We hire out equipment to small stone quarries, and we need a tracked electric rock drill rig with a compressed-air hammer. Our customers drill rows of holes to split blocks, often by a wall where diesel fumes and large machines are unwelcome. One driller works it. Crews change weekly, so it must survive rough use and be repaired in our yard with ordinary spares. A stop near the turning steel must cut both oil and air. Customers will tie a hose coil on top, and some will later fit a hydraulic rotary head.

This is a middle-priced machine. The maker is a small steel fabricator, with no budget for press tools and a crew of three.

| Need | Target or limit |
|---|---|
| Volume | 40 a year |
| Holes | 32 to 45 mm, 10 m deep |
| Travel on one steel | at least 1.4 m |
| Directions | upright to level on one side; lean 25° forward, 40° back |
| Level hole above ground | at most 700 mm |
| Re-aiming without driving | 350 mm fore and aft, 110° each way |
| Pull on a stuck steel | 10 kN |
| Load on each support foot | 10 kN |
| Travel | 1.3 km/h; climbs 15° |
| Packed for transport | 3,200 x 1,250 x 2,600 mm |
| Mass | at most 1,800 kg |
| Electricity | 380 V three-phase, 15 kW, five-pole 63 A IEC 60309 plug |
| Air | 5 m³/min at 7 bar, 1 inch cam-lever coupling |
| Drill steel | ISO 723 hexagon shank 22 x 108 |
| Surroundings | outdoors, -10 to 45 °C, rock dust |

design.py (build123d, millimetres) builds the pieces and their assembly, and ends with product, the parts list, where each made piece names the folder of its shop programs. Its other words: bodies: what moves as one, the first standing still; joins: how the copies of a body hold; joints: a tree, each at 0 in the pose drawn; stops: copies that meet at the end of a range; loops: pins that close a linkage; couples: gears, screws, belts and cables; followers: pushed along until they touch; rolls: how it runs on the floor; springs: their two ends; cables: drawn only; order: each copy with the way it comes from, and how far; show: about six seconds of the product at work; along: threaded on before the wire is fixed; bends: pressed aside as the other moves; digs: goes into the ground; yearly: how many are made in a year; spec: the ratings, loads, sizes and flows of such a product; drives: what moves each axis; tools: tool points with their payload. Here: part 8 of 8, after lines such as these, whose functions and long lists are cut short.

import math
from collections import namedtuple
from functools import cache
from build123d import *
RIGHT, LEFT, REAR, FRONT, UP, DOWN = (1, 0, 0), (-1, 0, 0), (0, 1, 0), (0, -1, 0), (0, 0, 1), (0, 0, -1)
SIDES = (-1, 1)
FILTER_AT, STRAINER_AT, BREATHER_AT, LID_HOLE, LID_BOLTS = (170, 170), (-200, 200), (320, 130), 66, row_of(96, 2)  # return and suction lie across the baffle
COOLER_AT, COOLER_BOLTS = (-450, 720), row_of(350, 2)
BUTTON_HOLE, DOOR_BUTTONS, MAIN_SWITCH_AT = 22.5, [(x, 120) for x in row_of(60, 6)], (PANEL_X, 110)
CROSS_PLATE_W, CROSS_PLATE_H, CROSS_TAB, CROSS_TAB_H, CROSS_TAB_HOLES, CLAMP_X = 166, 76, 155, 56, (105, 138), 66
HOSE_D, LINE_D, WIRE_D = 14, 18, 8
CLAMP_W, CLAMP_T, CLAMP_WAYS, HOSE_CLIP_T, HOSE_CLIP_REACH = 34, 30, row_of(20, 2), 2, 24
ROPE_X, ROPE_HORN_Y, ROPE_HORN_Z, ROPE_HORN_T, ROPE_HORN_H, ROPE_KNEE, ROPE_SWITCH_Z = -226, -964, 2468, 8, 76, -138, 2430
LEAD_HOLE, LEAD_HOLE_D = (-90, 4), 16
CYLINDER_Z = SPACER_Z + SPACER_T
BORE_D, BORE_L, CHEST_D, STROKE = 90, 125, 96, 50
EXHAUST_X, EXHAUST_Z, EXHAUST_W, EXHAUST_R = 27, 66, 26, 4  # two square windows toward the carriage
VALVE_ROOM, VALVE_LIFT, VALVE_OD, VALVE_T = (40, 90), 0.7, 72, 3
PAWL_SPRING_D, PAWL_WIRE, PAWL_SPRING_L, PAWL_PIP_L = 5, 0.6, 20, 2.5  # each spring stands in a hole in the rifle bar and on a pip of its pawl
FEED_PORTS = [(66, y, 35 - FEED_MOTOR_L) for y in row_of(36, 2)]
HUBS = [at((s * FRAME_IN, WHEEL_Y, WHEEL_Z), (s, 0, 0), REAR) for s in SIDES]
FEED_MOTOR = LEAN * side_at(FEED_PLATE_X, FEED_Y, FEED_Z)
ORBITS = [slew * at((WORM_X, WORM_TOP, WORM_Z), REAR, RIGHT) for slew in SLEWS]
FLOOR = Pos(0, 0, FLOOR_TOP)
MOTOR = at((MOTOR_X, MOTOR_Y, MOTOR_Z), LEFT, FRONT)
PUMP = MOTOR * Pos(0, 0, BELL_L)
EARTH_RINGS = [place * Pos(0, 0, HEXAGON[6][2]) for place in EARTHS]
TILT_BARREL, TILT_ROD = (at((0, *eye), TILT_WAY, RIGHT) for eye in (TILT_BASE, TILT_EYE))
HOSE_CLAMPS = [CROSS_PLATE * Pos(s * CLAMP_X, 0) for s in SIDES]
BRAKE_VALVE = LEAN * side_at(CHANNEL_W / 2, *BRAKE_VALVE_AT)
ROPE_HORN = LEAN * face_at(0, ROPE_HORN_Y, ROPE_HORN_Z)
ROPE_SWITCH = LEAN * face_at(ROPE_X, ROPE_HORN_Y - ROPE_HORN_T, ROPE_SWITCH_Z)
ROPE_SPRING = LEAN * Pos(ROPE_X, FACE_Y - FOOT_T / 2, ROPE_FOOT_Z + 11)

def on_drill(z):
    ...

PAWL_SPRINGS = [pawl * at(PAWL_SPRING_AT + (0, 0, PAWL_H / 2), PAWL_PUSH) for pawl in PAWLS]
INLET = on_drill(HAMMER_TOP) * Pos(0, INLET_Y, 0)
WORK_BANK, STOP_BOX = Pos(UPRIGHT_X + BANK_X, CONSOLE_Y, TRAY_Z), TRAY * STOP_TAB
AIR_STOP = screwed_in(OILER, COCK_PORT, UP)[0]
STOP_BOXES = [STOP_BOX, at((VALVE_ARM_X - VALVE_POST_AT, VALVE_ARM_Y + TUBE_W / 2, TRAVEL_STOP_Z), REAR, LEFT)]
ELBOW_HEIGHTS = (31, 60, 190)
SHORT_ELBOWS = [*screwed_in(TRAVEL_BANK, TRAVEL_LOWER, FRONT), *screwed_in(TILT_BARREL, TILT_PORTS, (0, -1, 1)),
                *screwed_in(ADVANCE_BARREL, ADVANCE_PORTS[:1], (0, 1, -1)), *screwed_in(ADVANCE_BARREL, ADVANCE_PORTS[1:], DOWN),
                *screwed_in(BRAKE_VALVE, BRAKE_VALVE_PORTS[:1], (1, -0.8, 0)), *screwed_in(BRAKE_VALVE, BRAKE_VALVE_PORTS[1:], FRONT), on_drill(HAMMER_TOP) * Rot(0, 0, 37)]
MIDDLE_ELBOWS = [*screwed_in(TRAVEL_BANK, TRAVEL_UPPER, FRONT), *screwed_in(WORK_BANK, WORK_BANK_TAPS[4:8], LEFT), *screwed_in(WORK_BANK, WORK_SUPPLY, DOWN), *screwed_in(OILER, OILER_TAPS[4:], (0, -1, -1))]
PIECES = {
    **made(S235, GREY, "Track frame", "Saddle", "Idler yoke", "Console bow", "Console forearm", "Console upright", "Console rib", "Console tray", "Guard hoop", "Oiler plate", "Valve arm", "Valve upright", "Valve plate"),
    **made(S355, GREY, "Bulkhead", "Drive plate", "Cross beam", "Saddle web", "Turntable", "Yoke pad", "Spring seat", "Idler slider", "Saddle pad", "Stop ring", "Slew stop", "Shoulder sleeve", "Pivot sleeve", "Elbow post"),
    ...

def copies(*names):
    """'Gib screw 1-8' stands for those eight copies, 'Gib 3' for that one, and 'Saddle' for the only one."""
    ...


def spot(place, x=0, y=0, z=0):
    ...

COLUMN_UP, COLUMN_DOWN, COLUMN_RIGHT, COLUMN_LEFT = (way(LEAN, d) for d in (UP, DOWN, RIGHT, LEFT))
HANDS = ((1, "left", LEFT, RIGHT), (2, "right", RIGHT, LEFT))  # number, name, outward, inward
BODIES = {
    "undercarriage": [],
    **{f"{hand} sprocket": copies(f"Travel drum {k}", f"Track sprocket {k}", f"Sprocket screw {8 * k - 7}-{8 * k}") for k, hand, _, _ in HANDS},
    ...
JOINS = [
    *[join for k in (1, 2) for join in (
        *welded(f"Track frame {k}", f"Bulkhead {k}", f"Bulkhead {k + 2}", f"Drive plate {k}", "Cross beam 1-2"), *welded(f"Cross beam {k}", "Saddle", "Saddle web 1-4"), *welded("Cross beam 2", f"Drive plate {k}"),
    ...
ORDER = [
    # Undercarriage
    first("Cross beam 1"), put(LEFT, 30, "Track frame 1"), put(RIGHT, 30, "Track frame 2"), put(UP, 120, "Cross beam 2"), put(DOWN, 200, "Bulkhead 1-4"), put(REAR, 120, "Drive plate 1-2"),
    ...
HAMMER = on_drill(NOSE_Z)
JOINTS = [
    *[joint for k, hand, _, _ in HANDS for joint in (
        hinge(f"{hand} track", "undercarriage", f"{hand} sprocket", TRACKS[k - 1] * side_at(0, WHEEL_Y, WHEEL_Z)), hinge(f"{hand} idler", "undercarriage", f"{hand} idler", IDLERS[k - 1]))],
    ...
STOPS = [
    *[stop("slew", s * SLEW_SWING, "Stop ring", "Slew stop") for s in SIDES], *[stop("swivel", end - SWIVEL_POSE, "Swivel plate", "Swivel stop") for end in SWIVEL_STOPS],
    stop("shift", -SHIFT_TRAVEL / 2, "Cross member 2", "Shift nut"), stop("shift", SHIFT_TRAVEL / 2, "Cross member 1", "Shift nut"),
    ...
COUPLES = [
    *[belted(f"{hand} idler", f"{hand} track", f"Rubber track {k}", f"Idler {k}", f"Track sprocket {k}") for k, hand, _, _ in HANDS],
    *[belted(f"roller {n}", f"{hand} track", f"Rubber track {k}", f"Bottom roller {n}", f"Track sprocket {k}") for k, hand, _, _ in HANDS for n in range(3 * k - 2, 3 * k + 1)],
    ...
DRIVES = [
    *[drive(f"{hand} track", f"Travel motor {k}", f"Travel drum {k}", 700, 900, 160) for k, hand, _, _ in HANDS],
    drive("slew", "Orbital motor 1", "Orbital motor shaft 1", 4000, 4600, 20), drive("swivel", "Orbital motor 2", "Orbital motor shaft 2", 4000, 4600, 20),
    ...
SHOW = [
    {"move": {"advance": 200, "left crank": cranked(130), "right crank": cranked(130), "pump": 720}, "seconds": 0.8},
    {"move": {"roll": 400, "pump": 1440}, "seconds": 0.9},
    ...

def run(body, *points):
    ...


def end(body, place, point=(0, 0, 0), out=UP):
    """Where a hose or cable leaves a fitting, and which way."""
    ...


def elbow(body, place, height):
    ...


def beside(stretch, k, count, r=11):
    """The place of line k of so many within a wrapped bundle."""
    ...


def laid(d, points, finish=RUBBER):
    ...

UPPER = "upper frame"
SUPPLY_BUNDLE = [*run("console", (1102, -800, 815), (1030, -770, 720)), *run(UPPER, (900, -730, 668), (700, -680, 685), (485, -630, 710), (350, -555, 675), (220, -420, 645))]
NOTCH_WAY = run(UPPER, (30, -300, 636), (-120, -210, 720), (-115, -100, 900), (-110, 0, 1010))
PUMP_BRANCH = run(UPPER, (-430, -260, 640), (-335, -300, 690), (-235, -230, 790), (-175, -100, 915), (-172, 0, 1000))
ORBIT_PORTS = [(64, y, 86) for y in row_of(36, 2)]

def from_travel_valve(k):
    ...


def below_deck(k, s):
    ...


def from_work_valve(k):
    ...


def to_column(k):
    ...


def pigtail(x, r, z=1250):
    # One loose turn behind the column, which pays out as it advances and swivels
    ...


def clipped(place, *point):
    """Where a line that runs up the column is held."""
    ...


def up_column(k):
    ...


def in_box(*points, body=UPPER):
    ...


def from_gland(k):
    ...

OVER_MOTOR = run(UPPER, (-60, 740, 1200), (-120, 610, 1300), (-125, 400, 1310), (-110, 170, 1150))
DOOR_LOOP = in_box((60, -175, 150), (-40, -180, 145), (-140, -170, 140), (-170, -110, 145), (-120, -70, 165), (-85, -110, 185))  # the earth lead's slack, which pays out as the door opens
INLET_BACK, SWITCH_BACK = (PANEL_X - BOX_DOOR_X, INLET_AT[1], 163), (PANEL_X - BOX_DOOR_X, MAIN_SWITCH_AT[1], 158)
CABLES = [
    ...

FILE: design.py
    laid(LINE_D, [*from_travel_valve(3), *beside(PUMP_BRANCH[:-1], 1, 2, 9), *run(UPPER, (-140, 10, 1000), (-20, 42, 1005), (125, 42, 980)), *end(UPPER, FLOOR * Pos(FILTER_AT), (0, -60, 34), FRONT)]),
    laid(LINE_D, [*from_travel_valve(8), *beside(PUMP_BRANCH, 0, 2, 9), *run(UPPER, (-190, 110, 1130), (-260, 330, 1330)), *end(UPPER, PUMP, (0, 80, 75), REAR)]),
    laid(LINE_D, [*from_travel_valve(7), *beside(PUMP_BRANCH[:2], 1, 2, 9), *run(UPPER, (-200, -340, 665)), *beside((SUPPLY_BUNDLE + NOTCH_WAY[:1])[::-1], 0, 3), *run("console", (1075, -885, 850), (1025, -930, 945)),
                  *elbow("console", MIDDLE_ELBOWS[9], ELBOW_HEIGHTS[1])]),
    laid(22, [*elbow("console", MIDDLE_ELBOWS[10], ELBOW_HEIGHTS[1]), *run("console", (1070, -700, 890), (1093, -700, 725), (1072, -690, 505), (1041, -660, 365), (985, -610, 315), (905, -545, 355), (868, -560, 520)),
              *beside(SUPPLY_BUNDLE[3:] + NOTCH_WAY, 1, 3), *run(UPPER, (-150, 130, 1200), (-290, 480, 1470), (-420, 770, 1460)), *end(UPPER, FLOOR * Pos(COOLER_AT), (0, 120, 394))], "#6d6f70 rubber"),
    laid(22, [*end(UPPER, FLOOR * Pos(COOLER_AT), (0, -120, 394)), *run(UPPER, (-440, 480, 1420), (-300, 290, 1260), (-60, 255, 1080), (105, 282, 1000)), *end(UPPER, FLOOR * Pos(FILTER_AT), (0, 60, 34), REAR)]),
    # Tracks and slew
    *[laid(HOSE_D, [*below_deck(2 * n + 4 * k, s), *run("undercarriage", (s * 275, 290, 240 + 16 * k), (s * 170, 450 + 30 * k, 205)), *end("undercarriage", HUBS[n], (48 * k - 24, 0, -106), DOWN)])
      for n, s in enumerate(SIDES) for k in range(2)],
    *[laid(HOSE_D, [*below_deck(1 + 4 * k, 1), *run("undercarriage", (230, 275, 330 + 18 * k), (40, 262, 370 + 25 * k)), *end("undercarriage", ORBITS[0], ORBIT_PORTS[1 - k], RIGHT)]) for k in range(2)],
    # Tilt, swivel, advance and feed
    *[laid(HOSE_D, [*from_work_valve(3 + 4 * k), *run(UPPER, (140, -480 + 20 * k, 650), (105, -370 + 25 * k, 655)), *elbow("tilt barrel", SHORT_ELBOWS[4 + k], ELBOW_HEIGHTS[0])]) for k in range(2)],
    *[laid(HOSE_D, [*to_column(2 + 4 * k), *run("tilt bracket", (10, -772 + 36 * k, 838)), *end("tilt bracket", ORBITS[1], ORBIT_PORTS[k], RIGHT)]) for k in range(2)],
    *[laid(HOSE_D, [*to_column(1 + 4 * k), *run("cradle", (25 - 16 * k, -765, 940), (-50 - 16 * k, -755, 1040)), *pigtail(-125 - 16 * k, 90, 1130 - 40 * k)[1:5], *run("cradle", (-105, -770 - 40 * k, 1090 - 85 * k)),
                    *elbow("cradle", SHORT_ELBOWS[6 + k], ELBOW_HEIGHTS[0])]) for k in range(2)],
    *[laid(HOSE_D, [*to_column(4 * k), *up_column(k), *run("column", (78, -895, 2390))[:1 - k], *elbow("column", SHORT_ELBOWS[8 + k], ELBOW_HEIGHTS[0])]) for k in range(2)],
    *[laid(10, [*end("column", BRAKE_VALVE, (20, -20 - 22 * k, 11), RIGHT), *run("column", (58, -905, 2428 - 6 * k), (42, -840, 2410 - 18 * k), (-10, -745, 2420 - 25 * k), (-170, -705, 2472 - 36 * k)),
                *end("column", FEED_MOTOR, FEED_PORTS[1 - k], RIGHT)]) for k in range(2)],
    # Mains and motor
    laid(12, in_box(INLET_BACK, (295, -70, 115), (295, 85, 110), SWITCH_BACK)),
    laid(12, in_box(SWITCH_BACK, (280, 140, 110), (150, 172, 60), (-110, 172, 55), (-150, 126, 55))),
    *[laid(WIRE_D, in_box((x, 55, 60), (x + 8, 30, 85), (x + step - 8, 30, 85), (x + step, 57, 62))) for x, step in ((-150, 75), (-45, 45), (15, 45), (75, 60))],
    laid(WIRE_D, in_box((165, 61, 58), (175, 35, 80), (165, -25, 70), (150, -53, 36))),
    laid(13, [*from_gland(0), *run(UPPER, (165, 735, 1185), (150, 640, 1310)), *end(UPPER, MOTOR, (-75, 190, -170), LEFT)]),
    laid(WIRE_D, [*from_gland(3), *run(UPPER, (-150, 755, 1130), (-250, 720, 1121)), *end(UPPER, FLOOR * Pos(COOLER_AT), (114, 0, 187), RIGHT)]),
    # Earth: from the inlet to the stud of box and frame, and on to the door and the terminals
    *[laid(5, [*end(UPPER, EARTH_RINGS[0], (24, 0, 3), RIGHT), *rest], "#9ab82a plastic") for rest in (
        in_box((110, -165, 140), (230, -130, 120), INLET_BACK), in_box((105, -165, 110), (130, -140, 75), (155, -107, 36)), [*DOOR_LOOP, *end("box door", EARTH_RINGS[1], (24, 0, 3), RIGHT)])],
    # Control and stop circuit
    *[laid(4, in_box(*points)) for points in (((-165, 54, 55), (-140, 25, 105), (-30, -5, 125), (10, -20, 90), (10, -44, 51)), ((-8, -116, 51), (-20, -160, 90), (-130, -160, 100), (-155, -114, 72)),
                                                ((-145, -46, 72), (-135, -25, 100), (-112, -22, 100), (-105, -41, 72)),
                                               ((-75, -41, 72), (-68, -15, 100), (-42, -12, 105), (-35, -36, 80)), ((-25, -36, 80), (-15, -10, 110), (-55, 25, 105), (-60, 57, 66)),
                                               ((-25, -123, 80), (-5, -150, 100), (35, -140, 75), (45, -107, 36)))],
    *[laid(4, [*in_box((x, y, 162), (x - 12, 95, 150), (-172, 60, 175), body="box door"), *in_box((-165, 10, 135), (-60, -15, 128), (-30, -36, 80))]) for x, y in DOOR_BUTTONS],
    laid(WIRE_D, [*from_gland(1), *OVER_MOTOR, *beside((SUPPLY_BUNDLE + NOTCH_WAY)[::-1], 2, 3), *run("console", (1125, -885, 860), (1165, -895, 940), (1225, -900, 1015), (1290, -900, 1070)), *end("console", STOP_BOX, (0, -50, 24), FRONT),
                  *end("console", STOP_BOX, (0, -10, 24), FRONT)]),
    laid(WIRE_D, [*from_gland(4), *beside(OVER_MOTOR, 0, 2), *beside(PUMP_BRANCH[::-1], 2, 3), *run("valve arm", (-600, -150, 650), (-720, -40, 690), (-735, -12, 800)), *end("valve arm", STOP_BOXES[1], (0, -50, 24), FRONT),
                  *end("valve arm", STOP_BOXES[1], (0, -10, 24), FRONT)]),
    laid(6, [*end("console", STOP_BOX, (0, 10, 24), REAR), *end("console", STOP_BOX, (0, 50, 24), REAR), *run("console", (1305, -742, 1050), (1280, -735, 1003)), *end("console", AIR_STOP, (62, -36, 42), FRONT)]),
    laid(WIRE_D, [*from_gland(2), *beside(OVER_MOTOR, 1, 2), *run(UPPER, (-70, 0, 1040), (-115, -170, 810), (-110, -420, 690)), *run("tilt bracket", (-75, -620, 830)), *run("cradle", (-100, -745, 1050)), *pigtail(-130, 120, 1280),
                  *[point for s in SIDES for point in clipped(HOSE_CLAMPS[0], CLAMP_WAYS[0], s * CROSS_PLATE_H / 2, CLAMP_T / 2)], *run("column", (-105, -935, 2200), (-112, -915, 2410)),
                  *end("column", ROPE_HORN, (*LEAD_HOLE, 0), DOWN), *end("column", ROPE_HORN, (ROPE_KNEE + 15, 6, 32), RIGHT), *end("column", ROPE_SWITCH, (36, 10, 20), (0.8, 0.6, 0))]),
    laid(4, [*end("column", ROPE_SWITCH, (0, -142, 17), FRONT), *end("column", ROPE_SPRING, (0, 0, 98))], "#6b3a22 plastic"),
]

product = {
    "name": "Tracked electric rock drill rig",
    "yearly": 40,
    "pieces": PIECES,
    "bodies": BODIES,
    "joins": JOINS,
    "joints": JOINTS,
    "stops": STOPS,
    "loops": [{"between": ["tilt rod", "tilt bracket"], "at": spot(TILT_ROD), "axis": list(RIGHT)}],
    "couples": COUPLES,
    "followers": [{"joint": f"pawl {k}", "between": copies(f"Pawl {k}", "Ratchet ring"), "toward": -1} for k in range(1, 5)],
    "bends": [copies(f"Crank clip {k}", f"Jack pinion {k}") for k in (1, 2)],
    "springs": [{"copy": f"Pawl spring-{k + 1}", "from": ["rifle bar", spot(place)], "to": [f"pawl {k + 1}", spot(place, z=PAWL_SPRING_L)]} for k, place in enumerate(PAWL_SPRINGS)],
    "rolls": {"along": list(FRONT), "wheels": [[f"{hand} track", f"Track sprocket-{k}"] for k, hand, _, _ in HANDS]},
    "drives": DRIVES,
    "tools": [{"on": "Chuck-1", "at": spot(HAMMER), "payload_kg": 35}],  # 10 m of drill steel
    "digs": copies("Drill steel"),
    "cables": CABLES,
    "order": ORDER,
    "show": SHOW,
    "spec": {"grams": 1580000, "volts": 380, "watts": 15000, "use": "outdoor", "celsius": [-10, 45],
             "loads": [*[{"on": f"Leg disc-{k}", "newtons": 10000, "way": list(UP)} for k in (1, 2)], {"on": "Retainer ring-1", "newtons": 10000, "way": COLUMN_DOWN}, {"in": "Hammer cylinder-1", "bar": 7}],
             "flows": [{"of": "air", "bar": 7, "in": spot(INLET, z=10), "out": spot(on_drill(CYLINDER_Z + EXHAUST_Z + 6), EXHAUST_X, BORE_D / 2), "open": {"air valve": VALVE_LIFT}}]},
}
